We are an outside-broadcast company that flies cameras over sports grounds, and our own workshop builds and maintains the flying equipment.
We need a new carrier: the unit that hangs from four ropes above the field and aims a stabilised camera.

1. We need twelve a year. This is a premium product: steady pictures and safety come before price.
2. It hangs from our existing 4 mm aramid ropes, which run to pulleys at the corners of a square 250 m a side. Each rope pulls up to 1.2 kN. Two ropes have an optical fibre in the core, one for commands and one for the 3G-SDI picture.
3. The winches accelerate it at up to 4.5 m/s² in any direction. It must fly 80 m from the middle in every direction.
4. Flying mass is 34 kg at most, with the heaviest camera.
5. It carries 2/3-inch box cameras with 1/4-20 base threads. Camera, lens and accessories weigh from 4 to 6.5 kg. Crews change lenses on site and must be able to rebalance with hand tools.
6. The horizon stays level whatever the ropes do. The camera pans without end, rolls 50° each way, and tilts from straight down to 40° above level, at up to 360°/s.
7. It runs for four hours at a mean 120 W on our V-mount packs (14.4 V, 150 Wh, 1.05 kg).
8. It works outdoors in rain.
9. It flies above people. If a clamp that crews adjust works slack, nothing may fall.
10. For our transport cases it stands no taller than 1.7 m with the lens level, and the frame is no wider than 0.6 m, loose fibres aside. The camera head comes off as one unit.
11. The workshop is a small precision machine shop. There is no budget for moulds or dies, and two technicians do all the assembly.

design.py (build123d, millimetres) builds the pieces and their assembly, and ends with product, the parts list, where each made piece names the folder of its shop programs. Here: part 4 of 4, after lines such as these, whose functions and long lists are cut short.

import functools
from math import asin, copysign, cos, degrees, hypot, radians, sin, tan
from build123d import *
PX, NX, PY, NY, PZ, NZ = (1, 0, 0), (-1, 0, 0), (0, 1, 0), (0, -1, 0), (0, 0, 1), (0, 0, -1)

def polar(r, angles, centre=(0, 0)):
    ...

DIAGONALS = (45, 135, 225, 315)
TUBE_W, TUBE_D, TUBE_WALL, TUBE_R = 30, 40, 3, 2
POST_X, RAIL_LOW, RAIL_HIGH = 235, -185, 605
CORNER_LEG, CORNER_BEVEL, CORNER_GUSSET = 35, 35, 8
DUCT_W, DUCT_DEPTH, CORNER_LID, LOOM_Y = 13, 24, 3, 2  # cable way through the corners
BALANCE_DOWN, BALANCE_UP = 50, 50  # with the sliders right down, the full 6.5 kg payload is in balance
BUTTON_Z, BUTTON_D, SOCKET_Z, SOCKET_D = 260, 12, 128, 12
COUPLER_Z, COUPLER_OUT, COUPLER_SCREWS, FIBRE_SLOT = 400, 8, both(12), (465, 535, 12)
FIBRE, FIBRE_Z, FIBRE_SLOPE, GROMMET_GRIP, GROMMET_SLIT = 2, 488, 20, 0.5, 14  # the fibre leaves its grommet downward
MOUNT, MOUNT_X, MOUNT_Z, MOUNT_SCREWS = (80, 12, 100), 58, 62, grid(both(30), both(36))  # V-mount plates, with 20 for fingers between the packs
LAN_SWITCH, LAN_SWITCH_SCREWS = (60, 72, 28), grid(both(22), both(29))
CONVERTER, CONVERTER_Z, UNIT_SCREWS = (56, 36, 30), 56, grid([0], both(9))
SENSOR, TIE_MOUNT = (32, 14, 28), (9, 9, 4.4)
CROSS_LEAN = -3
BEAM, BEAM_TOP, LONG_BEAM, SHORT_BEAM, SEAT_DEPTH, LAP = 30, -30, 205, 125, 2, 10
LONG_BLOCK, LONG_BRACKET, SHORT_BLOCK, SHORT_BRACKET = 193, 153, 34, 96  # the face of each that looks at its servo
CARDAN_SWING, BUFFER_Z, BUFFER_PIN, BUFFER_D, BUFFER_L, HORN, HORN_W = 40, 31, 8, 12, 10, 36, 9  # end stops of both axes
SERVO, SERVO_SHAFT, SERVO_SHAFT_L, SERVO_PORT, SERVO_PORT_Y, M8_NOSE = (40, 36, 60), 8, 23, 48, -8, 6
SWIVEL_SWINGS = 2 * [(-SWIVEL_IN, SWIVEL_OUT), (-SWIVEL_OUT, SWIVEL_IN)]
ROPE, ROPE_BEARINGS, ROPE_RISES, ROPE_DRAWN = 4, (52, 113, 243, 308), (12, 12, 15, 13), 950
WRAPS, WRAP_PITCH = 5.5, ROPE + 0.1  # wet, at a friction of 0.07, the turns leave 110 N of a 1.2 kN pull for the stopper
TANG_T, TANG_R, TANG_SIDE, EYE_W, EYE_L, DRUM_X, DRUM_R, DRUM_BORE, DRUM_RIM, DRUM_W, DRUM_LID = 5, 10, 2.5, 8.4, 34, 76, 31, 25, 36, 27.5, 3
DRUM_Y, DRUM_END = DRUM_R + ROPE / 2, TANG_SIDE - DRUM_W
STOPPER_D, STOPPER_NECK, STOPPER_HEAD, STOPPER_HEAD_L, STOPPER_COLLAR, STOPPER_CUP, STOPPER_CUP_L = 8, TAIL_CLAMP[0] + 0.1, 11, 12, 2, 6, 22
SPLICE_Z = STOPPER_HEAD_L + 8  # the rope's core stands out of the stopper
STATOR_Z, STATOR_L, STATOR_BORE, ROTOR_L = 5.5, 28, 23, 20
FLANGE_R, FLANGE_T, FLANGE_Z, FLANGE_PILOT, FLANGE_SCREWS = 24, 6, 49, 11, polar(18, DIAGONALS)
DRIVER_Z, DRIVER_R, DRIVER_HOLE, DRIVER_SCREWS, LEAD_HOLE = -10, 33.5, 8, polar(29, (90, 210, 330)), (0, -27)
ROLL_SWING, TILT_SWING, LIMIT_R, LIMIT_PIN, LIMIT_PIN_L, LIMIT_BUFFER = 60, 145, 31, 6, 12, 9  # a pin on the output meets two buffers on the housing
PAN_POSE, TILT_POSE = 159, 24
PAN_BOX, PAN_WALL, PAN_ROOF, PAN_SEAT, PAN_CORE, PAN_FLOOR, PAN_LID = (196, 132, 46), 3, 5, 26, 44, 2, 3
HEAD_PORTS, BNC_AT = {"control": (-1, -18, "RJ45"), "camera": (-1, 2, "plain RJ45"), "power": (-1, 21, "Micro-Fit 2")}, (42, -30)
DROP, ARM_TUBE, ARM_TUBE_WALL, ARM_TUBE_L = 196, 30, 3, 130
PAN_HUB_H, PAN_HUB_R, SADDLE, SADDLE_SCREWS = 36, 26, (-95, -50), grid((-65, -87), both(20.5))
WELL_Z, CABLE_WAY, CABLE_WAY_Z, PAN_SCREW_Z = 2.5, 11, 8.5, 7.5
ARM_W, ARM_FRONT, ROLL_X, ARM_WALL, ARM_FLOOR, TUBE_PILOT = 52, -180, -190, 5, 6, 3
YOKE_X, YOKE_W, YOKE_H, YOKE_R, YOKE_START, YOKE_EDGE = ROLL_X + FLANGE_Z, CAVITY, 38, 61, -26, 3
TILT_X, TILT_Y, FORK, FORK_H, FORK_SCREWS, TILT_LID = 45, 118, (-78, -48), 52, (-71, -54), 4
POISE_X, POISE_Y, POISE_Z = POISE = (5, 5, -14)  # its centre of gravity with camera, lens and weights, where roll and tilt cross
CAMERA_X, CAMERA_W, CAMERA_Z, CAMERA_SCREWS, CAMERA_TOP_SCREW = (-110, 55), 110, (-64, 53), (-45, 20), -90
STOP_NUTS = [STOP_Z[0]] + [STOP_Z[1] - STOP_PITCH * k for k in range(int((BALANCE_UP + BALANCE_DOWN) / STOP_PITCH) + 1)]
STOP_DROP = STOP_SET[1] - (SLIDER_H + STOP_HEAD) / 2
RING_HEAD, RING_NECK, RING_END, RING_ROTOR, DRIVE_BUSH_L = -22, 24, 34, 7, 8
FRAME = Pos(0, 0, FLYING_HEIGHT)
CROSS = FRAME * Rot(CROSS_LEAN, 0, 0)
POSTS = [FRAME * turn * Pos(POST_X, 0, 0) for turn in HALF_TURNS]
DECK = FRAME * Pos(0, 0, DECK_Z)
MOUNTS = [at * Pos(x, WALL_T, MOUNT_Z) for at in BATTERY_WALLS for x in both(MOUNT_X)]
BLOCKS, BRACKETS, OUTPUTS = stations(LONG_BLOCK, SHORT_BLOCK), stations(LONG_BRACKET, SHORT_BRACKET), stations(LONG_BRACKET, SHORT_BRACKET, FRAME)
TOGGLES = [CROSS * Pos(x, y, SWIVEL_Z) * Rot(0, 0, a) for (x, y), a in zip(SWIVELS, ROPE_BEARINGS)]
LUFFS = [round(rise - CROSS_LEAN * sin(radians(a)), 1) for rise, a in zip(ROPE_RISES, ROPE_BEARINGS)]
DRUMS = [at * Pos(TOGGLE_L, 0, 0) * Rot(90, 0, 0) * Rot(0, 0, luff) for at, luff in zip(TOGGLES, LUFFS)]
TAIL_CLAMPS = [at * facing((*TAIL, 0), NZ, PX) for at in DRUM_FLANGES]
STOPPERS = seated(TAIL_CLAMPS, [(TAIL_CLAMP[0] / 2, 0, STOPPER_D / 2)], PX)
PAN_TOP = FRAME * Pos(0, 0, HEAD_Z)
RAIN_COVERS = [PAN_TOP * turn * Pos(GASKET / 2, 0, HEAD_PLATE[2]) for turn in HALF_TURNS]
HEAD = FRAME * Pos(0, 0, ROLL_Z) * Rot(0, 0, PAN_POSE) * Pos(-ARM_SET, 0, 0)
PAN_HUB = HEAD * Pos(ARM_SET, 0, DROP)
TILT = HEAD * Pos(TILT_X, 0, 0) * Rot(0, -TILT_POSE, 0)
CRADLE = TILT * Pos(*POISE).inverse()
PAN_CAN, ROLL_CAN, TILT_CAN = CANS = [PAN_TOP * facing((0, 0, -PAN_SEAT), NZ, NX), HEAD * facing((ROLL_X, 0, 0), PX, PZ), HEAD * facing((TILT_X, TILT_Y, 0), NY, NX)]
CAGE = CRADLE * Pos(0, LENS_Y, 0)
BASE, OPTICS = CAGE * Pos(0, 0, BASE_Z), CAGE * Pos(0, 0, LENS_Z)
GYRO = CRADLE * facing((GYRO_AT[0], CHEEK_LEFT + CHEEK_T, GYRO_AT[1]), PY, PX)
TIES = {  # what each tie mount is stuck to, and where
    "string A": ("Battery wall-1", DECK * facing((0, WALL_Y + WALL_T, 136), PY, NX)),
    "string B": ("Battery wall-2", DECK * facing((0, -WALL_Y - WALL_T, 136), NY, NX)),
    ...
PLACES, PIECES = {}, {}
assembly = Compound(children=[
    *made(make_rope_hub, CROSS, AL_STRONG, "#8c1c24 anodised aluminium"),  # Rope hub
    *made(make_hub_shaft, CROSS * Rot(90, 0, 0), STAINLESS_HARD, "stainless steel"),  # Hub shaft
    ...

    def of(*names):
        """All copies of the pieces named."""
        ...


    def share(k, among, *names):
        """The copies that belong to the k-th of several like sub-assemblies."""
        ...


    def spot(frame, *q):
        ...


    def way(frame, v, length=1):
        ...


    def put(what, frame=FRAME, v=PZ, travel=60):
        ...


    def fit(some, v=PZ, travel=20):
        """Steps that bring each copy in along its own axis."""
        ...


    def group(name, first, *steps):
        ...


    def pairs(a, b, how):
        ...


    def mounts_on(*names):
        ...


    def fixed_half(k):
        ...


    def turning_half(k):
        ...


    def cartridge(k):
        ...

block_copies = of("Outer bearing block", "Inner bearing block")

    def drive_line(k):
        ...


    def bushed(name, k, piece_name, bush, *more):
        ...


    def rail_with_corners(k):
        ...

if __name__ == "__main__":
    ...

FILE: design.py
    head_steps = [
        put(of("Head board spacer"), v=NZ), {"put": ["Head board-1"], "from": NZ, "travel": 50}, *fit(of("Head board screw", "Video socket")), *cartridge(0),
        put("Pan lid-1", travel=20), *fit(of("Pan lid screw")), put("Pan floor-1", v=NZ), *fit(of("Floor screw")),
        put("Pan hub-1", v=NZ, travel=20), *fit(of("Pan hub screw"), travel=40),
        group("arm", "Head arm-1", *fit(mounts_on("Head arm"), travel=30), *cartridge(1), put("Arm tube-1", HEAD, PX, 20), *fit(of("Socket screw")),
              group("yoke", "Tilt case-1", *cartridge(2), put("Yoke-1", HEAD, NX, 40), *fit(of("Fork screw") + mounts_on("Yoke") + ["Finger pin-1"], travel=30)), put("@yoke", HEAD, PX, 20), *fit(of("Yoke screw"), travel=35)),
        put("@arm", v=NZ, travel=40), *fit(of("Keeper screw")), put("Saddle cap-1", v=NZ, travel=25), *fit(of("Saddle screw"), travel=30),
        group("cage", "Left cheek-1", *fit(mounts_on("Left cheek") + ["Lead bush-4", "Finger pin-2"]), put("Cradle base-1", CRADLE, NY, 20), put("Right cheek-1", CRADLE, NY, 20), *fit(of("Base screw")), *fit(of("Dovetail jaw"), PX, 120), *fit(of("Jaw screw")),
              *fit(of("Trim weight")), *fit(of("Weight screw"), travel=35), *fit(of("Weight pin"), travel=55),
              group("gyro box", "Gyro box-1", put(of("Gyro spacer", "Heat pad"), GYRO, PZ, 30), put("Gyro board-1", GYRO, PZ, 30), *fit(of("Gyro board screw"), travel=30)), put("@gyro box", GYRO, PZ, 30), *fit(of("Gyro box screw"))),
        {"put": ["@cage"], "path": [way(CRADLE, NY, 10), way(CRADLE, NZ, 160)]}, *fit(of("Cradle screw"), travel=190),
        group("skirt", "Rain skirt-1", *fit(of("Skirt gusset"))), {"put": ["@skirt"], "from": way(CRADLE, NZ), "travel": 150},
        group("camera", "Camera-1", put("Dovetail-1", CRADLE, NZ, 20), *fit(of("Camera screw"))), put("@camera", CRADLE, PX, 180),
        {"put": ["Cradle bridge-1"], "path": [way(CRADLE, PZ, 20), way(CRADLE, NY, 180)]}, *fit(of("Bridge screw", "Top plate")), *fit(of("Camera top screw")),
        # The lock ring stays on the camera and is turned over the lens's lugs; the jaw screws are tightened after the camera is in
        group("lens", of("Lens", "Front glass", "Lens hood"), {**put("Lock ring-1", CRADLE, NX, 25), "turn": {"at": spot(OPTICS), "axis": way(OPTICS, PX), "angle": 60}}), put("@lens", CRADLE, PX, 30),
        *fit(of("Gyro gasket", "Arm gasket", "Yoke gasket", "Tilt gasket"), travel=10), *fit(of("Gyro lid"), travel=10), *fit(of("Gyro lid screw"), travel=10),
        put("Arm cover-1", HEAD, NX, 20), *fit(of("Arm cover screw", "Arm panel screw", "Arm edge screw")), put("Yoke cover-1", travel=60), *fit(of("Yoke cover screw"), travel=10), *fit(of("Tilt cover"), NZ), *fit(of("Tilt cover screw"))]

    order = [
        {"put": ["Rope hub-1"]}, put("Hub shaft-1", CROSS, PY, 90), *fit(of("Hub pin"), travel=35), *fit(of("Hub spacer"), travel=65), *fit(of("Hub stop pin"), travel=60), *fit(share(1, 2, "Cardan buffer"), NZ),
        *[step for k in range(4) for step in (bushed("toggle", k, "Toggle", "Swivel bush"), put(f"@toggle {k + 1}", TOGGLES[k], PX, 30))], *fit(of("Swivel screw"), travel=45), *fit(of("Swivel nut"), travel=13),
        *drive_line(2), *drive_line(3),
        group("cross", "Short beam-1", put("Long beam-1", CROSS, PZ, 40), *fit(of("Lap screw"), travel=30)), put("@cross", CROSS, NZ, 30),
        *[step for k in (0, 1) for step in (group(f"slider {k + 1}", f"Slider-{k + 1}", put(f"Stub axle-{k + 1}", POSTS[k], PX), *fit(share(k, 2, "Axle screw", "Slider stop pin")), *fit([f"Cardan buffer-{k + 1}"]), *drive_line(k)),
                                            put(f"@slider {k + 1}", CROSS, PZ, 130))],
        *fit(of("Block screw", "Bracket screw"), travel=40), *fit(of("Bus terminator")),
        *[step for k, post in enumerate(("Right upright-1", "Left upright-1")) for step in (
            group(f"upright {k + 1}", post, *fit(share(k, 2, "Rivet nut")), *fit(share(k, 2, "Nut plug"))), put(f"@upright {k + 1}", POSTS[k], PX, 40), put(f"Scale-{k + 1}", POSTS[k], PX, 20), put(f"Slider cap-{k + 1}", POSTS[k], PX, 30))],
        *fit(of("Slider screw"), travel=40), *fit(of("Stop screw", "Power button", "Suspension socket", "Fibre coupler")), *fit(of("Coupler screw")),

        group("bottom rail", "Rail-1", *rail_with_corners(0), put("Head plate-1", v=NZ), *fit(of("Plate bolt"))), put("@bottom rail", v=NZ),
        group("top rail", "Rail-2", *rail_with_corners(1), *fit(mounts_on("Rail"), travel=35)), put("@top rail"), *fit(of("Upright screw")),
        group("platform", "Platform-1", *fit(of("Rim block")), *fit(of("Rim screw", "Hood block screw")), put("Ethernet switch-1"), *fit(of("Switch screw"))), put("@platform"), *fit(of("Platform bolt")),
        *[step for k, unit in enumerate(("Inertial sensor-1", "Video converter-1")) for step in (
            group(f"battery wall {k + 1}", f"Battery wall-{k + 1}", *fit(share(k, 2, "Battery mount"), PY), *fit(share(k, 2, "Mount screw")), *fit([unit], NY), *fit(share(k, 2, "Unit screw"))), put(f"@battery wall {k + 1}", travel=170))],
        *fit(of("Wall screw") + mounts_on("Battery wall", "Right upright", "Left upright")),
        group("controller box", "Rear panel-1", put(of("Box side"), v=PX), *fit(share(1, 2, "Panel screw")), put(of("Box sheet", "Power board", "Controller board"), v=PX, travel=130), put("Front panel-1", v=PX), *fit(share(0, 2, "Panel screw"))),
        put("@controller box", travel=90), *fit(of("Box screw")),
        put(of("Corner cover"), v=PY, travel=20), *fit(of("Corner screw")), *fit(of("Fibre grommet"), NZ),
        group("head", "Pan housing-1", *head_steps), put("@head", v=NZ), *fit(of("Head washer")), *fit(of("Head lock washer")), *fit(of("Head screw"), travel=30),
        *[step for k in (0, 1) for step in (group(f"cover {k + 1}", f"Rain cover-{k + 1}", *fit(share(k, 2, "Rail seal", "Seam seal"), travel=10)), put(f"@cover {k + 1}", RAIN_COVERS[k], PX, 170))],
        *fit(of("Cover screw"), travel=30), *fit(of("Cover nut")),
        *[step for k in range(4) for step in (
            bushed("termination", k, "Rope drum", "Tang bush", *fit(share(k, 4, "Drum flange")), *fit(share(k, 4, "Drum screw")), put(f"Tail stopper-{k + 1}", TAIL_CLAMPS[k], PZ, 12),
                   *fit(share(k, 4, "Tail clamp")), *fit(share(k, 4, "Tail screw"))), put(f"@termination {k + 1}", DRUMS[k], PX, 30))],
        *fit(of("Tang screw"), travel=32), *fit(of("Tang nut"), travel=12),
        put(of("Battery"), travel=80), put("Bowl-1", v=NZ, travel=90), *fit(of("Bowl screw")), put("Hood-1", travel=220), *fit(of("Hood screw"))]

    def rope(k):
        """From the stopper round the drum, and away toward its corner pulley."""
        at, body = DRUMS[k], f"termination {k + 1}"
        through = [[body, spot(STOPPERS[k], 0, 0, z), way(at, NX)] for z in (SPLICE_Z, -STOPPER_NECK - STOPPER_COLLAR)]
        for n in range(round(8 * WRAPS) + 1):
            a = 90 + 45 * n
            through.append([body, spot(at, *polar(DRUM_Y + 0.1, [a], (DRUM_X, DRUM_Y))[0], WRAP_PITCH * (n / 8 - WRAPS)), way(at, (*polar(1, [a + 90])[0], 0))])
        return {"d": ROPE, "finish": "dark grey fabric", "through": through + [[body, spot(at, DRUM_X + ROPE_DRAWN, 0, 0), through[-1][2]]]}

    def hinge(name, on, moves, frame, axis, span=None, **more):
        return {"name": name, "type": "hinge", "on": on, "moves": moves, "at": spot(frame), "axis": way(frame, axis), **({"range": span} if span else {}), **more}

    # Rails: 28.8 V from two strings of two V-mount packs, each fused 6.3 A, switched on the power board by the button, which so cuts every drive.
    #   28.8 V, 4 A to both controllers, and from the running one with CAN to the four cardan servos of 1 A at most, which hold their own drivers and encoders.
    #     Their encoders are zeroed once on the end stops. The running controller reports the batteries' voltage; the other is a cold spare, to which the plugs are moved.
    #   28.8 V, fused 6.3 A, to the head board (4.6 A with all drives at rated torque) and the pan driver; fused 5 A through the slip ring (3.5 A) to roll driver, tilt driver and gyro board.
    #     On the head board the pan driver's plug is a JST XA (3 A) and the slip ring's a Nano-Fit (6 A), so that they can't be swapped.
    #     Each driver feeds its stator's three leads with up to 1.75 A and reads its ring magnet; at these peaks the slip ring carries 4.8 A.
    #     No axis has a brake. The stop buttons belong to the winches and the pilot's console.
    #   12 V, 1 A from the power board to Ethernet switch and video converter; 12 V, 4 A from the gyro board to camera and lens.
    #   3.3 V from the controller to the inertial sensor. Commands come by the fibre of rope 4, and video leaves by that of rope 3.
    def socket(board, ref, **more):
        return {"board": board, "ref": ref, **more}

    def end(copy, by, frame, q, out, **more):
        return {"on": copy, "by": by, "at": spot(frame, *q), "out": way(frame, out), **more}

    def tie(copy, frame, q, along):
        return {"tie": copy, "at": spot(frame, *q), "along": way(frame, along)}

    def tied(name, d=2.5):
        return tie(f"Tie mount-{list(TIES).index(name) + 1}", TIES[name][1], (0, 0, TIE_MOUNT[2] + d / 2 + 0.1), PX)

    def fork(frame, q, along):
        return {"at": spot(frame, *q), "along": way(frame, along)}

    def via(frame, *points):
        return [spot(frame, *q) for q in points]

    def one_cable(name, after, kind, d, a, b, run, holds=None, **more):
        return {"name": name, "after": after, "ends": {"a": a, "b": b}, "holds": holds or {}, "runs": [["a", *run, "b"]], "cables": [{"kind": kind, "d": d, "from": "a", "to": "b", **more}]}

    def bus(a, b, amps, plus="+28V"):
        return [[net if k > 1 else plus, f"{a}.{k}", f"{b}.{k}", f"AWG{22 if k < 3 else 26} PTFE flex {colour}", amps if k < 3 else 0.05] for k, (net, colour) in enumerate(BUS, 1)]

    def bus_cores(amps):
        return [[net, str(k), str(k), colour, amps if k < 3 else 0.05] for k, (net, colour) in enumerate(BUS, 1)]

    def bus_link(name, after, a, b, amps, run, holds=None, in_shaft=()):
        """Where a hollow shaft turns round them, the fine-stranded wires lie loose, and only the CAN pair is twisted in itself."""
        runs = [["a", *in_shaft, "t"]] * bool(in_shaft) + [{"via": ["t" if in_shaft else "a", *run, "b"], "cover": "twisted"}]
        return {"name": name, "after": after, "ends": {"a": a, "b": b}, "holds": holds or {}, "runs": runs, "wires": bus("a", "b", amps)}

    def round_corner(side, rail, y, angles):
        """Through a corner's cable way; 0 degrees is at the upright, 90 at the rail."""
        up = 1 if rail > 0 else -1
        return via(FRAME, *[(side * (POST_X - CORNER_LEG + u), y, rail + up * (v - CORNER_LEG)) for u, v in polar(CORNER_LEG, angles)])

    def to_upright(side, y):
        return [*via(FRAME, (side * 160, y, RAIL_HIGH)), *round_corner(side, RAIL_HIGH, y, (90, 60, 30, 0)), *via(FRAME, (side * POST_X, y, RAIL_HIGH - 70))]

    def through_grommet(k):
        return via(POSTS[k], *[((TUBE_WALL - TUBE_W) / 2 + z * tan(radians(FIBRE_SLOPE)), 0, FIBRE_Z + z) for z in (12, 0, -12)])

    BUS = [("+28V", "red"), ("GND", "black"), ("CANH", "white"), ("CANL", "blue")]
    POWER, RUNNING, SPARE, HEAD_CARD, THREADED = "Power board-1", "Controller board-1", "Controller board-2", "Head board-1", {"fitted_in_place": True}
    BOX_DONE, HEAD_ON, CAMERA_IN, ROPES_ON = "Box screw-1", "Head screw-1", "@lens", "Tang nut-4"
    SWITCH_END, CONVERTER_END = LAN_SWITCH[0] / 2, CONVERTER[0] / 2
    ONE_BUS = "all carry the same bus"
    MICRO_FIT_AMPS = 7  # of the two-pole housing with 0.5 mm2 wire

    drum_harnesses = [
        {"name": "Batteries", "after": BOX_DONE,
         "ends": {"j": socket(POWER, "J1"), **{f"m{k + 1}": end(f"Battery mount-{k + 1}", "lead", at, (0, 4, MOUNT[2] / 2), PZ) for k, at in enumerate(MOUNTS)}},
         "holds": {"tA": tied("string A", 3.9), "tB": tied("string B", 3.9), "yA": fork(DECK, (-88, 48, 136), NX), "yB": fork(DECK, (-88, -48, 136), NX)},
         "runs": [run for string, far, near, s, length in (("A", "m1", "m2", 1, 92), ("B", "m4", "m3", -1, 128)) for run in (
             [far, 69, *via(DECK, (45, s * 48, 135)), f"t{string}", 88, f"y{string}", length, *via(DECK, (-106, s * 41, 132), (-109, 15 + s * 15, 116), (-90, 20, 103)), "j"],
             [near, 41, *via(DECK, (-64, s * 47, 131), (-77, s * 48, 136)), f"y{string}"])],
         "wires": [wire for string, far, near, k in (("A", "m1", "m2", 1), ("B", "m4", "m3", 2)) for wire in (
             [f"BAT_{string}", f"{near}.1", f"j.{k}", "AWG20 silicone red", 4], [f"MID_{string}", f"{near}.2", f"{far}.1", "AWG20 silicone yellow", 4], ["GND", f"{far}.2", f"j.{k + 2}", "AWG20 silicone black", 4])]},
        {"name": "Controller supply", "after": BOX_DONE, "ends": {"a": socket(POWER, "J2", keyed="label"), "b": socket(RUNNING, "J1"), "c": socket(SPARE, "J1")},
         "runs": [["a", 55, *via(DECK, (-88, 0, 113)), "b"], ["b", 55, *via(DECK, (-88, 0, 136)), "c"]],
         "wires": [[net, f"{a}.{k}", f"{b}.{k}", f"AWG22 silicone {colour}", 2.1] for a, b in ("ab", "bc") for k, net, colour in ((1, "CTRL", "red"), (2, "GND", "black"))]},
        {"name": "Converter supply", "after": BOX_DONE,
         "ends": {"a": socket(POWER, "J5", keyed="label"), "b": end("Ethernet switch-1", "barrel", DECK, (SWITCH_END, 24, 18), PX), "c": end("Video converter-1", "barrel", DECK, (CONVERTER_END, -12, 60), PX)},
         "runs": [["a", 125, *via(DECK, (82, 22, 90), (84, 24, 35)), "b"], ["a", 85, *via(DECK, (78, 14, 90), (74, -6, 64)), "c"]],
         "wires": [[net, f"a.{k + first}", f"{to}.{k}", f"AWG22 silicone {colour}", 0.35] for first, to in ((0, "b"), (2, "c")) for k, net, colour in ((1, "+12V", "red"), (2, "GND", "black"))]},
        {"name": "Sensor", "after": BOX_DONE, "ends": {"a": socket(RUNNING, "J4", keyed="label"), "b": end("Inertial sensor-1", "lead", DECK, (SENSOR[0] / 2, 33, 60), PX)},
         "runs": [{"via": ["a", 145, *via(DECK, (90, 22, 116), (96, 32, 82), (66, 33, 61)), "b"], "cover": "twisted"}],
         "wires": [[net, f"a.{k}", f"b.{k}", f"AWG26 PTFE {colour}", 0.06] for k, (net, colour) in enumerate((("+3V3", "red"), ("GND", "black"), ("TXD", "green"), ("RXD", "yellow")), 1)]},
        one_cable("Controller Ethernet", BOX_DONE, "Cat6", 3.8, socket(RUNNING, "J2"), end("Ethernet switch-1", "RJ45", DECK, (SWITCH_END, -22, 18), PX), [180, *via(DECK, (112, -24, 104), (114, -24, 55), (85, -22, 20))]),
        {"name": "Suspension feed", "after": BOX_DONE, "ends": {"a": socket(RUNNING, "J3", keyed="label", **THREADED), "b": end("Suspension socket-1", "lead", POSTS[0], (6 - TUBE_W / 2, 0, SOCKET_Z), PX)},
         "runs": [{"via": ["a", 780, *via(DECK, (98, -5, 108), (106, -6, 30), (120, -4, -10)), *to_upright(1, -3), *via(POSTS[0], (4, -7, BUTTON_Z), (6, -1, SOCKET_Z + 18)), "b"], "cover": "twisted"}], "wires": bus("a", "b", 2)},
        {"name": "Button", "after": BOX_DONE, "ends": {"a": socket(POWER, "J4", **THREADED), "b": end("Power button-1", "lead", POSTS[0], (0, TUBE_D / 2 - 14, BUTTON_Z), NY)},
         "runs": [{"via": ["a", 620, *via(DECK, (90, 2, 86), (104, 1, 26), (120, 2, -10)), *to_upright(1, 3), *via(POSTS[0], (-3, -4, BUTTON_Z + 60), (0, -6, BUTTON_Z + 10)), "b"], "cover": "twisted"}],
         "wires": [["ON", "a.1", "b.1", "AWG24 PTFE white", 0.01], ["GND", "a.2", "b.2", "AWG24 PTFE black", 0.01]]},
        one_cable("Command patch", BOX_DONE, "fibre", FIBRE, end("Ethernet switch-1", "LC", DECK, (SWITCH_END, 8, 18), PX), end("Fibre coupler-1", "LC", POSTS[0], (-TUBE_W / 2 - COUPLER_OUT, 0, COUPLER_Z + 14), PZ),
                  [337, *via(DECK, (100, 9, 2), (135, 10, -14)), *to_upright(1, 10), *through_grommet(0)]),
        one_cable("Video patch", BOX_DONE, "fibre", FIBRE, end("Video converter-1", "LC", DECK, (-CONVERTER_END, -11, 60), NX), end("Fibre coupler-2", "LC", POSTS[1], (-TUBE_W / 2 - COUPLER_OUT, 0, COUPLER_Z + 14), PZ),
                  [372, *via(DECK, (-92, -5, 48), (-108, 4, 18), (-128, 11, -8)), *to_upright(-1, 14), *through_grommet(1)]),
        {"name": "Head loom", "after": "Upright screw-1",  # while the corners and the top rail are still open
         "ends": {"p": socket(POWER, "J3", keyed="label", after=BOX_DONE, amps=MICRO_FIT_AMPS), "v": end("Video converter-1", "BNC", DECK, (-CONVERTER_END, -29, 60), NX, after=BOX_DONE),
                  "c": end("Ethernet switch-1", "RJ45", DECK, (-SWITCH_END, -9, 18), NX, after=BOX_DONE), "h": end("Ethernet switch-1", "RJ45", DECK, (-SWITCH_END, 9, 18), NX, after=BOX_DONE),
                  "power": socket(HEAD_CARD, "J1", after=HEAD_ON, amps=MICRO_FIT_AMPS, **THREADED), "video": end("Video socket-1", "BNC", PAN_TOP, (-PAN_BOX[0] / 2 - 6, *BNC_AT), NX, after=HEAD_ON, **THREADED),
                  "camera": socket(HEAD_CARD, "J3", keyed="blue boot", after=HEAD_ON, **THREADED), "control": socket(HEAD_CARD, "J2", keyed="black boot", after=HEAD_ON, **THREADED)},
         "holds": {"top": tied("loom", 9.2), "foot": fork(FRAME, (-172, LOOM_Y, RAIL_LOW), PX)},
         "runs": [["p", 180, *via(DECK, (-98, -18, 90), (-108, -12, 40), (-114, -5, 0), (-132, 0, -16)), "top"],
                  ["c", 115, *via(DECK, (-85, -6, 6), (-122, 1, -15)), "top"], ["h", 115, *via(DECK, (-85, 8, 6), (-122, 4, -15)), "top"],
                  ["v", 145, *via(DECK, (-84, -22, 46), (-98, -8, 14), (-124, 1, -13)), "top"],
                  {"via": ["top", 904, *to_upright(-1, LOOM_Y)[1:], *via(FRAME, (-POST_X, LOOM_Y, 220), (-POST_X, LOOM_Y, -100)), *round_corner(-1, RAIL_LOW, LOOM_Y, (0, 30, 60, 90)), "foot"],
                   "dressed": True},  # laid by hand into the open cable ways of the corners
                  ["foot", 103, *via(PAN_TOP, (-146, -7, 6), (-128, -24, -13)), "power"], ["foot", 80, *via(PAN_TOP, (-150, -3, 5), (-136, -8, -14)), "camera"],
                  ["foot", 80, *via(PAN_TOP, (-150, 5, 5), (-136, 9, -14)), "control"], ["foot", 111, *via(PAN_TOP, (-152, 8, 8), (-156, 24, -14), (-150, 39, -27)), "video"]],
         "cables": [{"kind": "2x0.5 cable", "d": 4.8, "from": "p", "to": "power", "cores": [["HEAD>+28V", "1", "1", "red", 4.6], ["GND", "2", "2", "black", 4.6]]},
                    {"kind": "Cat6", "d": 3.8, "from": "c", "to": "camera"}, {"kind": "Cat6", "d": 3.8, "from": "h", "to": "control"}, {"kind": "coax", "d": 2.6, "from": "v", "to": "video"}]}]

    def servo_link(a, b, sx, sy, amps):
        """From a servo on the short beam, along both beams, to one on the long beam; sx and sy name the quarter."""
        mouth, near, far, flank, z = SERVO[0] / 2 + M8_NOSE, SHORT_BRACKET + SERVO_PORT, LONG_BRACKET - SERVO_PORT, BEAM / 2 + 2.4, BEAM_TOP - BEAM / 2
        return one_cable(f"Servo link {a}-{b}", "Bracket screw-1", "4x0.34 cable", 4.4,
                         end(f"Servo-{a}", "M8 4", CROSS, (sx * mouth, sy * near, SERVO_PORT_Y), (sx, 0, 0), exit=way(CROSS, (0, -sy, -1)), keyed=ONE_BUS),
                         end(f"Servo-{b}", "M8 4", CROSS, (sx * far, sy * mouth, SERVO_PORT_Y), (0, sy, 0), exit=way(CROSS, (-sx, 0, -1)), keyed=ONE_BUS),
                         [90, *via(CROSS, (sx * 26, sy * 105, -41)), "t", 125, *via(CROSS, (sx * 30, sy * 40, z), (sx * 62, sy * 32, -42))],
                         {"t": tie("Short beam-1", CROSS, (sx * flank, sy * 70, z), (0, -sy, 0))}, cores=bus_cores(amps))

    def rope_fibre(name, k, side, run):
        """A pigtail, spliced to the rope's fibre behind the stopper; its spare length is tied to the upright in a loop."""
        tail = {"by": "open", "body": f"termination {k}", "at": spot(STOPPERS[k - 1], 0, 0, SPLICE_Z), "out": way(DRUMS[k - 1], PX)}
        coupler = end(f"Fibre coupler-{side + 1}", "LC", POSTS[side], (-TUBE_W / 2 - COUPLER_OUT, 0, COUPLER_Z - 14), NZ)
        return one_cable(f"{name.capitalize()} fibre", ROPES_ON, "black fibre", 3, tail, coupler, run, {"t": tied(name, 3), "u": tied(f"{name} loop", 3)})

    cardan_harnesses = [
        one_cable("Suspension cable", BOX_DONE, "4x0.34 robot cable", 5, end("Suspension socket-1", "M8 4", POSTS[0], (-TUBE_W / 2 - 6, 0, SOCKET_Z), NX), end("Servo-4", "M8 4", BRACKETS[3], (0, SERVO[1] / 2 + 3, -SERVO_PORT - 18), PY, keyed=ONE_BUS),
                  [400, *via(FRAME, (120, -6, 158), (50, -34, 178), (8, -96, 160), (0, -150, 105))], cores=bus_cores(2)),
        servo_link(4, 2, -1, -1, 1.5), servo_link(3, 2, -1, 1, 1), servo_link(3, 1, 1, 1, 0.5),
        rope_fibre("command", 4, 0, [720, *via(FRAME, (128, -155, 195), (148, -175, 265), (178, -155, 350), (220, -90, 440), (280, -48, 486), (338, -40, 446), (338, -34, 380), (290, -28, 340)), "t",
                                     165, *via(FRAME, (192, -27, 385), (196, -27, 440)), "u", 350, *via(FRAME, (296, -28, 450), (318, -24, 385), (296, -22, 318), (250, -32, 292), (215, -22, 305))]),
        rope_fibre("video", 3, 1, [680, *via(FRAME, (-120, -200, 188), (-185, -235, 200), (-245, -180, 240), (-280, -80, 315)), "t",
                                   300, *via(FRAME, (-170, -27, 358), (-148, -27, 414), (-180, -27, 468), (-218, -27, 462)), "u", 245, *via(FRAME, (-246, -45, 372), (-236, -60, 312), (-214, -28, 292))])]

    def motor_leads(k):
        return {"name": f"{('Pan', 'Roll', 'Tilt')[k]} motor", "after": f"Driver screw-{3 * k + 1}", "ends": {"a": end(f"Stator-{k + 1}", "lead", CANS[k], (*LEAD_HOLE, STATOR_Z), NZ), "b": socket(f"Driver board-{k + 1}", "J3")},
                "runs": [["a", 35, *via(CANS[k], (1, -27, -8), (2, -24, -14), (-1, -19.5, -15)), "b"]], "wires": [[net, f"a.{n}", f"b.{n}", f"AWG26 PTFE {colour}", 1.1] for n, (net, colour) in enumerate(zip("UVW", ("red", "yellow", "black")), 1)]}

    def down_the_arm(y):
        return via(PAN_HUB, (-2, 0.6 * y, CABLE_WAY_Z + 8), (-14, 0.6 * y, CABLE_WAY_Z), (SADDLE[1], 0.6 * y, CABLE_WAY_Z - 1)) + via(HEAD, (-100, y, DROP), (ARM_FRONT - 4, y, DROP), (-199, y, DROP - 14), (-194, 2 * y, 140))

    def along_the_yoke(z):
        return via(HEAD, *[(x, y, z) for x, y in polar(YOKE_R, (160, 130, 100), (YOKE_X + YOKE_W / 2 + YOKE_R, TILT_Y + YOKE_W / 2 - YOKE_R))], (-50, TILT_Y + YOKE_W / 2, z / 2), (-8, TILT_Y + YOKE_W / 2, z / 2))

    def on_camera(by, y, z, **more):
        """Angled plugs leave the camera room to slide back."""
        return end("Camera-1", by, CRADLE, (CAMERA_X[0], y, z), NX, exit=way(CRADLE, PY), after=CAMERA_IN, **more)

    PAIRS = [("CAM_TX+", 1, "orange"), ("CAM_TX-", 2, "white"), ("CAM_RX+", 3, "green"), ("CAM_RX-", 6, "grey")]
    RING_LEADS, ARM_PLUGS = PAN_HUB_H / 2 + FLANGE_Z - RING_END, {"sdi": ("SMA", (-194, 14, 112)), "lan": ("JST GH 4", (-194, 2, 112))}

    def arm_plugs(out, other):
        """The slip ring's own leads end under the arm's cover."""
        return {name: {"by": by, "body": "arm", "at": spot(HEAD, *q), "out": way(HEAD, out), "mates": f"{other}.{name}"} for name, (by, q) in ARM_PLUGS.items()}

    head_harnesses = [
        *[motor_leads(k) for k in range(3)],
        bus_link("Pan feed", "Motor screw-1", socket(HEAD_CARD, "J4"), socket("Driver board-1", "J1"), 1.1, [70, *via(PAN_TOP, (-55, -28, -33), (-49, -12, -31), (-43, -3, -21), (-40, 0, -12))]),
        {"name": "Slip ring feed", "after": "Motor screw-1",
         "ends": {"a": socket(HEAD_CARD, "J5", keyed=ONE_BUS), "d": socket(HEAD_CARD, "J6"), "v": end("Video socket-1", "solder", PAN_TOP, (6 - PAN_BOX[0] / 2, *BNC_AT), PX),
                  "b": end("Slip ring stator-1", "lead", PAN_CAN, (5.1, 3.6, -19), (5.1, 3.6, 0))},
         "holds": {"y": fork(PAN_TOP, (-52, 12, -27), (1, 0, 1))},
         "runs": [["a", 85, *via(PAN_TOP, (-70, -36, -37), (-68, 0, -39)), "y"], ["d", 55, *via(PAN_TOP, (-69, -14, -32), (-66, 4, -36)), "y"], ["v", 60, *via(PAN_TOP, (-74, 36, -33), (-64, 17, -35)), "y"],
                  ["y", 60, *via(PAN_TOP, (-42, 13, -16), (-33, 13, -7), (-18, 11, -7)), "b"]],
         "wires": bus("a", "b", 3.5, "RING>+28V") + [[net, f"d.{k}", f"b.{k + 4}", f"AWG28 PTFE {colour}", 0.02] for k, (net, _, colour) in enumerate(PAIRS, 1)], "cables": [{"kind": "coax", "d": 1.2, "from": "v", "to": "b"}]},
        bus_link("Roll feed", "Saddle screw-1", end("Slip ring rotor-1", "lead", PAN_HUB, (0, -1.8, RING_LEADS), NZ), socket("Driver board-2", "J1", **THREADED), 3.5,
                 [333, *down_the_arm(-3), "t", 78, *via(HEAD, (-198, -2, 70), (-205, 0, 50))], {"t": tied("arm bus")}),
        bus_link("Tilt feed", "Yoke screw-1", socket("Driver board-2", "J2"), socket("Driver board-3", "J1", **THREADED), 2.4,
                 [215, *along_the_yoke(3)], {"t": tied("yoke bus")}, in_shaft=[120, *via(ROLL_CAN, (-7, 0, -14), (-3, 0, -4), (-2, 0, 46)), *via(HEAD, (-131, 9, -2), (-130, 24, -1.5))]),
        bus_link("Gyro feed", "Cradle screw-1", socket("Driver board-3", "J2"), socket("Gyro board-1", "J1", **THREADED), 1.3,
                 [64, *via(CRADLE, (9, 48, -58), (18, 50, -65.5)), *via(GYRO, (0, -20, 0), (1, -21, 11))], {"t": tied("cheek bus")},
                 in_shaft=[130, *via(TILT_CAN, (-7, 0, -14), (-3, 0, -4), (-2, 0, 46)), *via(CRADLE, (6, 53, -17), (5, 46, -28))]),
        {"name": "Slip ring signals", "after": "Saddle screw-1", "ends": {"a": end("Slip ring rotor-1", "lead", PAN_HUB, (0, 1.8, RING_LEADS), NZ), **arm_plugs(PZ, "Camera signals")},
         "holds": {"t": tied("ring signals")},
         "runs": [{"via": ["a", 278, *down_the_arm(3)[:-1], "t"], "cover": "twisted"}, ["t", 34, "sdi"], ["t", 45, "lan"]],
         "wires": [[net, f"a.{k}", f"lan.{k}", f"AWG28 PTFE {colour}", 0.02] for k, (net, _, colour) in enumerate(PAIRS, 1)], "cables": [{"kind": "coax", "d": 1.2, "from": "a", "to": "sdi"}]},
        {"name": "Camera signals", "after": "Cradle screw-1",  # two twisted pairs and a micro-coax, loose beside each other, and laid untwisted with the camera level
         "ends": {**arm_plugs(NZ, "Slip ring signals"), "v": on_camera("BNC", 2, -7, **THREADED), "d": on_camera("RJ45", 2, -28, **THREADED)},
         "holds": {"t1": tied("arm signals"), "t2": tied("yoke signals"), "t3": tied("cheek signals"), "y": fork(CRADLE, (-98, 43, POISE_Z), NX)},
         "runs": [["sdi", 28, "t1"], ["lan", 39, "t1"],
                  ["t1", 215, *via(HEAD, (-200, 9, 56), (-207, 10, 36), (-208, 9, 18), (-205, 3, 5)), *via(ROLL_CAN, (3, 0, -4), (2, 0, 46)), *via(HEAD, (-129, 9, 2), (-129, 32, 4), (-130, 50, 0)), "t2", 358, *via(HEAD, (-129.5, 73, -1)),
                   *along_the_yoke(-2), *via(TILT_CAN, (37, -9, -15), (20, -9.5, -18), (6, -3, -16), (3, 0, -4), (2, 0, 46)), *via(CRADLE, (2, 53, POISE_Z), (-10, 46, POISE_Z)), "t3"],
                  *[{"via": tail, "cover": "sleeve"} for tail in (["t3", 64, *via(CRADLE, (-68, 45, POISE_Z)), "y"], ["y", 55, *via(CRADLE, (-114, 38, -9)), "v"], ["y", 55, *via(CRADLE, (-114, 38, -24)), "d"])]],
         "wires": [[net, f"lan.{k}", f"d.{pin}", f"AWG28 PTFE flex {colour}", 0.02] for k, (net, pin, colour) in enumerate(PAIRS, 1)], "cables": [{"kind": "torsion coax", "d": 0.8, "from": "sdi", "to": "v"}]},
        {"name": "Camera power", "after": CAMERA_IN, "ends": {"a": socket("Gyro board-1", "J2"), "b": on_camera("barrel", 2, -49)},
         "holds": {"t": tied("camera power", 2.9)},
         "runs": [{"via": ["a", 132, *via(CRADLE, (-8, 74, -137), (-42, 70, -133), (-59, 68, -102)), "t", 140, *via(CRADLE, (-59, 61, -52), (-64, 46, -41), (-104, 45, -47), (-116, 36, -49)), "b"], "cover": "braid"}],
         "wires": [["+12V", "a.1", "b.1", "AWG22 PTFE red", 2.7], ["GND", "a.2", "b.2", "AWG22 PTFE black", 2.7]]},
        *[one_cable(name, CAMERA_IN, "lens cable", 4, end("Lens-1", "lead", OPTICS, start, NX), end("Camera-1", "push-pull 12", CAGE, (0, y, CAMERA_Z[1]), PZ, exit=way(CAGE, PX), keyed="key angles"), [length, *via(CAGE, *points)], amps=0.4)
          for name, start, y, length, points in (("Zoom cable", (CAMERA_X[1] + 14, -66, 22), -30, 120, [(52, -65, 30), (56, -58, 62), (40, -36, 78)]), ("Focus cable", (CAMERA_X[1] + 56, 46, 28), 30, 132, [(88, 46, 34), (74, 42, 72), (44, 34, 84)]))]]

    harnesses = drum_harnesses + cardan_harnesses + head_harnesses

    swings = {name: [middle - swing, middle + swing] for name, middle, swing in (("frame pitch", 0, CARDAN_SWING), ("frame roll", CROSS_LEAN, CARDAN_SWING), ("roll", 0, ROLL_SWING), ("tilt", -TILT_POSE, TILT_SWING))}

    def end_stops(joint, moving, fixed):
        return [{"joint": joint, "at": at, "between": [moving, other]} for at, other in zip(swings[joint][::-1], fixed)]

    product = {
        "name": "Four-rope stadium camera dolly",
        "yearly": 12,
        "part_of": "cable camera system with four ground winches and corner pulleys",
        "stands": False,
        "mounted": ["Rope hub-1"],  # nothing is bolted down: the hub hangs in four ropes, whose winches move it
        "pieces": PIECES,
        "bodies": {
            "hub": of("Rope hub", "Hub shaft", "Hub pin", "Hub stop pin", "Hub spacer", "Swivel screw", "Swivel nut") + share(1, 2, "Cardan buffer", "Pivot inner ring", "Coupling", "Servo shaft"),
            **{f"toggle {k + 1}": share(k, 4, "Toggle", "Swivel bush", "Tang screw", "Tang nut") for k in range(4)},
            **{f"termination {k + 1}": share(k, 4, "Rope drum", "Tang bush", "Drum flange", "Drum screw", "Tail stopper", "Tail clamp", "Tail screw") for k in range(4)},
            "cross": block_copies + of("Long beam", "Short beam", "Lap screw", "Block screw", "Pivot outer ring", "Servo bracket", "Bracket screw", "Servo", "Servo screw", "Bus terminator"),
            "sliders": of("Slider", "Slider cap", "Slider screw", "Stub axle", "Axle screw", "Slider stop pin") + share(0, 2, "Cardan buffer", "Pivot inner ring", "Coupling", "Servo shaft"),
            "frame": fixed_half(0) + mounts_on("Battery wall", "Rail", "Right upright", "Left upright") + of(
                "Right upright", "Left upright", "Scale", "Rivet nut", "Nut plug", "Stop screw", "Rail", "Nut bar", "Corner", "Rail screw", "Upright screw", "Corner cover", "Corner screw", "Fibre coupler", "Coupler screw", "Fibre grommet", "Power button", "Suspension socket",
                "Platform", "Platform bolt", "Rim block", "Rim screw", "Hood block screw", "Hood", "Bowl", "Hood screw", "Bowl screw", "Battery wall", "Wall screw", "Battery mount", "Mount screw", "Battery",
                "Ethernet switch", "Switch screw", "Inertial sensor", "Video converter", "Unit screw", "Box side", "Box sheet", "Power board", "Controller board", "Front panel", "Rear panel", "Panel screw", "Box screw",
                "Head plate", "Plate bolt", "Head washer", "Head lock washer", "Head screw", "Rain cover", "Rail seal", "Seam seal", "Cover screw", "Cover nut", "Pan housing", "Pan lid", "Pan lid screw", "Pan floor", "Floor screw",
                "Head board", "Head board spacer", "Head board screw", "Video socket", "Slip ring stator", "Slip ring screw"),
            "arm": turning_half(0) + fixed_half(1) + mounts_on("Head arm") + share(0, 2, "Limit pin", "Limit buffer") + of(
                "Slip ring rotor", "Drive bush", "Pan hub", "Pan hub screw", "Saddle cap", "Saddle screw", "Keeper screw", "Arm tube", "Socket screw", "Head arm", "Arm gasket", "Arm cover", "Arm cover screw", "Arm panel screw", "Arm edge screw"),
            "yoke": turning_half(1) + fixed_half(2) + mounts_on("Yoke") + share(1, 2, "Limit pin", "Limit buffer") + ["Finger pin-1"] + of(
                "Yoke", "Yoke screw", "Yoke gasket", "Yoke cover", "Yoke cover screw", "Tilt case", "Fork screw", "Tilt gasket", "Tilt cover", "Tilt cover screw"),
            "cradle": turning_half(2) + mounts_on("Left cheek") + ["Lead bush-4", "Finger pin-2"] + of(
                "Left cheek", "Right cheek", "Cradle screw", "Cradle base", "Cradle bridge", "Base screw", "Bridge screw", "Dovetail", "Dovetail jaw", "Jaw screw", "Camera", "Camera screw", "Top plate", "Camera top screw", "Lock ring", "Lens", "Front glass", "Lens hood",
                "Rain skirt", "Skirt gusset", "Trim weight", "Weight screw", "Weight pin", "Gyro box", "Gyro box screw", "Gyro board", "Gyro spacer", "Gyro board screw", "Heat pad", "Gyro gasket", "Gyro lid", "Gyro lid screw")},
        # Every thread without a lock nut, pin or spring washer has threadlocker. Corners, their covers and the tilt case's fork are bedded in sealant.
        "joins": [
            ["Hub pin-1", "Rope hub-1", "press"], *pairs("Rivet nut", len(STOP_NUTS) * of("Right upright") + len(STOP_NUTS) * of("Left upright"), "crimp"), *pairs("Weight pin", "Trim weight", "crimp"), *pairs("Pivot outer ring", block_copies, "glue"),
            ["Hub stop pin-1", "Rope hub-1", "press"], *pairs("Slider stop pin", "Slider", "press"), *pairs("Cardan buffer", of("Slider stop pin") + 2 * of("Hub stop pin"), "press"),
            *pairs("Swivel bush", sorted(2 * of("Toggle")), "press"), *pairs("Tang bush", sorted(2 * of("Rope drum")), "press"),
            *pairs("Pivot inner ring", of("Stub axle") + 2 * of("Hub shaft"), "press"),
            *pairs("Coupling", of("Stub axle") + 2 * of("Hub shaft"), "clamp"), *pairs("Coupling", "Servo shaft", "clamp"),
            *pairs("Scale", of("Right upright", "Left upright"), "glue"), *pairs("Battery", "Battery mount", "snap"),
            *pairs("Stator", "Motor housing", "glue"), *pairs("Rotor", "Hollow shaft", "glue"), *pairs("Encoder magnet", "Ring nut", "glue"), *pairs("Lock pin", "Hollow shaft", "press"),
            ["Drive bush-1", "Slip ring rotor-1", "press"], ["Drive bush-1", "Hollow shaft-1", "press"],
            *pairs("Limit pin", sorted(2 * of("Motor housing")[1:]), "press"), *pairs("Limit buffer", "Limit pin", "press"), *pairs("Finger pin", of("Yoke", "Left cheek"), "press"),
            *pairs("Front outer ring", "Motor housing", "glue"), *pairs("Rear outer ring", "Bearing shield", "glue"), *pairs("Front inner ring", "Hollow shaft", "press"),
            ["Arm tube-1", "Saddle cap-1", "clamp"],
            *pairs("Rail seal", sorted(2 * of("Rain cover")), "glue"), *pairs("Seam seal", "Rain cover", "glue"), *pairs("Fibre grommet", of("Right upright", "Left upright"), "press"),
            *pairs("Lead bush", of("Bearing shield", "Left cheek"), "press"),
            *pairs("Tie mount", [copy for copy, _ in TIES.values()], "glue"), ["Heat pad-1", "Gyro box-1", "glue"], ["Skirt gusset-1", "Rain skirt-1", "sew"]],
        # Dovetail, arm tube and controller box also slide for balance; they stand here as clamped, and the upper stop screws as set for flight
        "joints": [
            hinge("frame pitch", "hub", "cross", CROSS, PY, swings["frame pitch"]),
            hinge("frame roll", "cross", "sliders", FRAME, PX, swings["frame roll"]),
            {"name": "balance", "type": "slide", "on": "sliders", "moves": "frame", "at": spot(POSTS[0]), "axis": PZ, "range": [-STOP_DROP, BALANCE_DOWN], "holds_by": ["Slider cap-1", "Right upright-1"]},
            hinge("pan", "frame", "arm", PAN_CAN, NZ),
            hinge("roll", "arm", "yoke", ROLL_CAN, PZ, swings["roll"]),
            hinge("tilt", "yoke", "cradle", TILT_CAN, PZ, swings["tilt"]),  # the head's own range; with this lens the controller stops it 45 degrees above level
            *[hinge(f"rope swivel {k + 1}", "hub", f"toggle {k + 1}", TOGGLES[k], PZ, [d - a + swing for swing in SWIVEL_SWINGS[k]], holds_by="load") for k, (a, d) in enumerate(zip(ROPE_BEARINGS, DIAGONALS))],
            *[hinge(f"rope luff {k + 1}", f"toggle {k + 1}", f"termination {k + 1}", DRUMS[k], PZ, [-10 - luff, 50 - luff], holds_by="load") for k, luff in enumerate(LUFFS)]],
        "stops": [{"joint": "balance", "at": BALANCE_DOWN, "between": ["Stop screw-1", "Slider-1"]}, {"joint": "balance", "at": -STOP_DROP, "between": ["Stop screw-2", "Slider-1"]},
                  *end_stops("frame pitch", "Cardan buffer-3", 2 * ["Inner bearing block-1"]), *end_stops("frame roll", "Cardan buffer-1", 2 * ["Outer bearing block-1"]),
                  *end_stops("roll", "Finger pin-1", share(0, 2, "Limit buffer")), *end_stops("tilt", "Finger pin-2", share(1, 2, "Limit buffer"))],
        "drives": [
            {"joint": "frame pitch", "by": ["Servo-3", "Servo shaft-3"], "rated": 16, "peak": 24, "speed": 80, "brake": False},  # together with Servo-4 on the shaft's other end
            {"joint": "frame roll", "by": ["Servo-1", "Servo shaft-1"], "rated": 16, "peak": 24, "speed": 80, "brake": False},  # together with Servo-2 at the other upright
            *[{"joint": name, "by": share(k, 3, "Stator", "Rotor"), "rated": 1.25, "peak": 2, "speed": 360, "brake": False} for k, name in enumerate(("pan", "roll", "tilt"))]],
        "tools": [{"on": "Camera-1", "at": spot(TILT), "payload_kg": 6.5}],
        "cables": [rope(k) for k in range(4)],
        "harnesses": harnesses,
        "order": order,
        "show": [
            {"move": {"pan": 100, "tilt": -45}, "seconds": 1.4},
            {"move": {"frame pitch": 22, "frame roll": -22, "roll": 32, "pan": 170}, "seconds": 1.2},
            {"move": {"frame pitch": -22, "frame roll": 20, "roll": -32, "pan": 240}, "seconds": 1.6},
            {"move": {"frame pitch": 0, "frame roll": 0, "roll": 0, "pan": 300, "tilt": -114}, "seconds": 1.2},
            {"move": {"pan": 360, "tilt": 0}, "seconds": 1.2}],
        "spec": {"grams": 34000, "volts": 28.8, "watts": 120, "run_hours": 4,  # the mass is that with the full payload
                 "loads": [{"on": "Rope drum-1", "newtons": 1200, "way": way(DRUMS[0], PX), "at": spot(DRUMS[0], DRUM_X, ROPE / 2, 0)}]},
    }
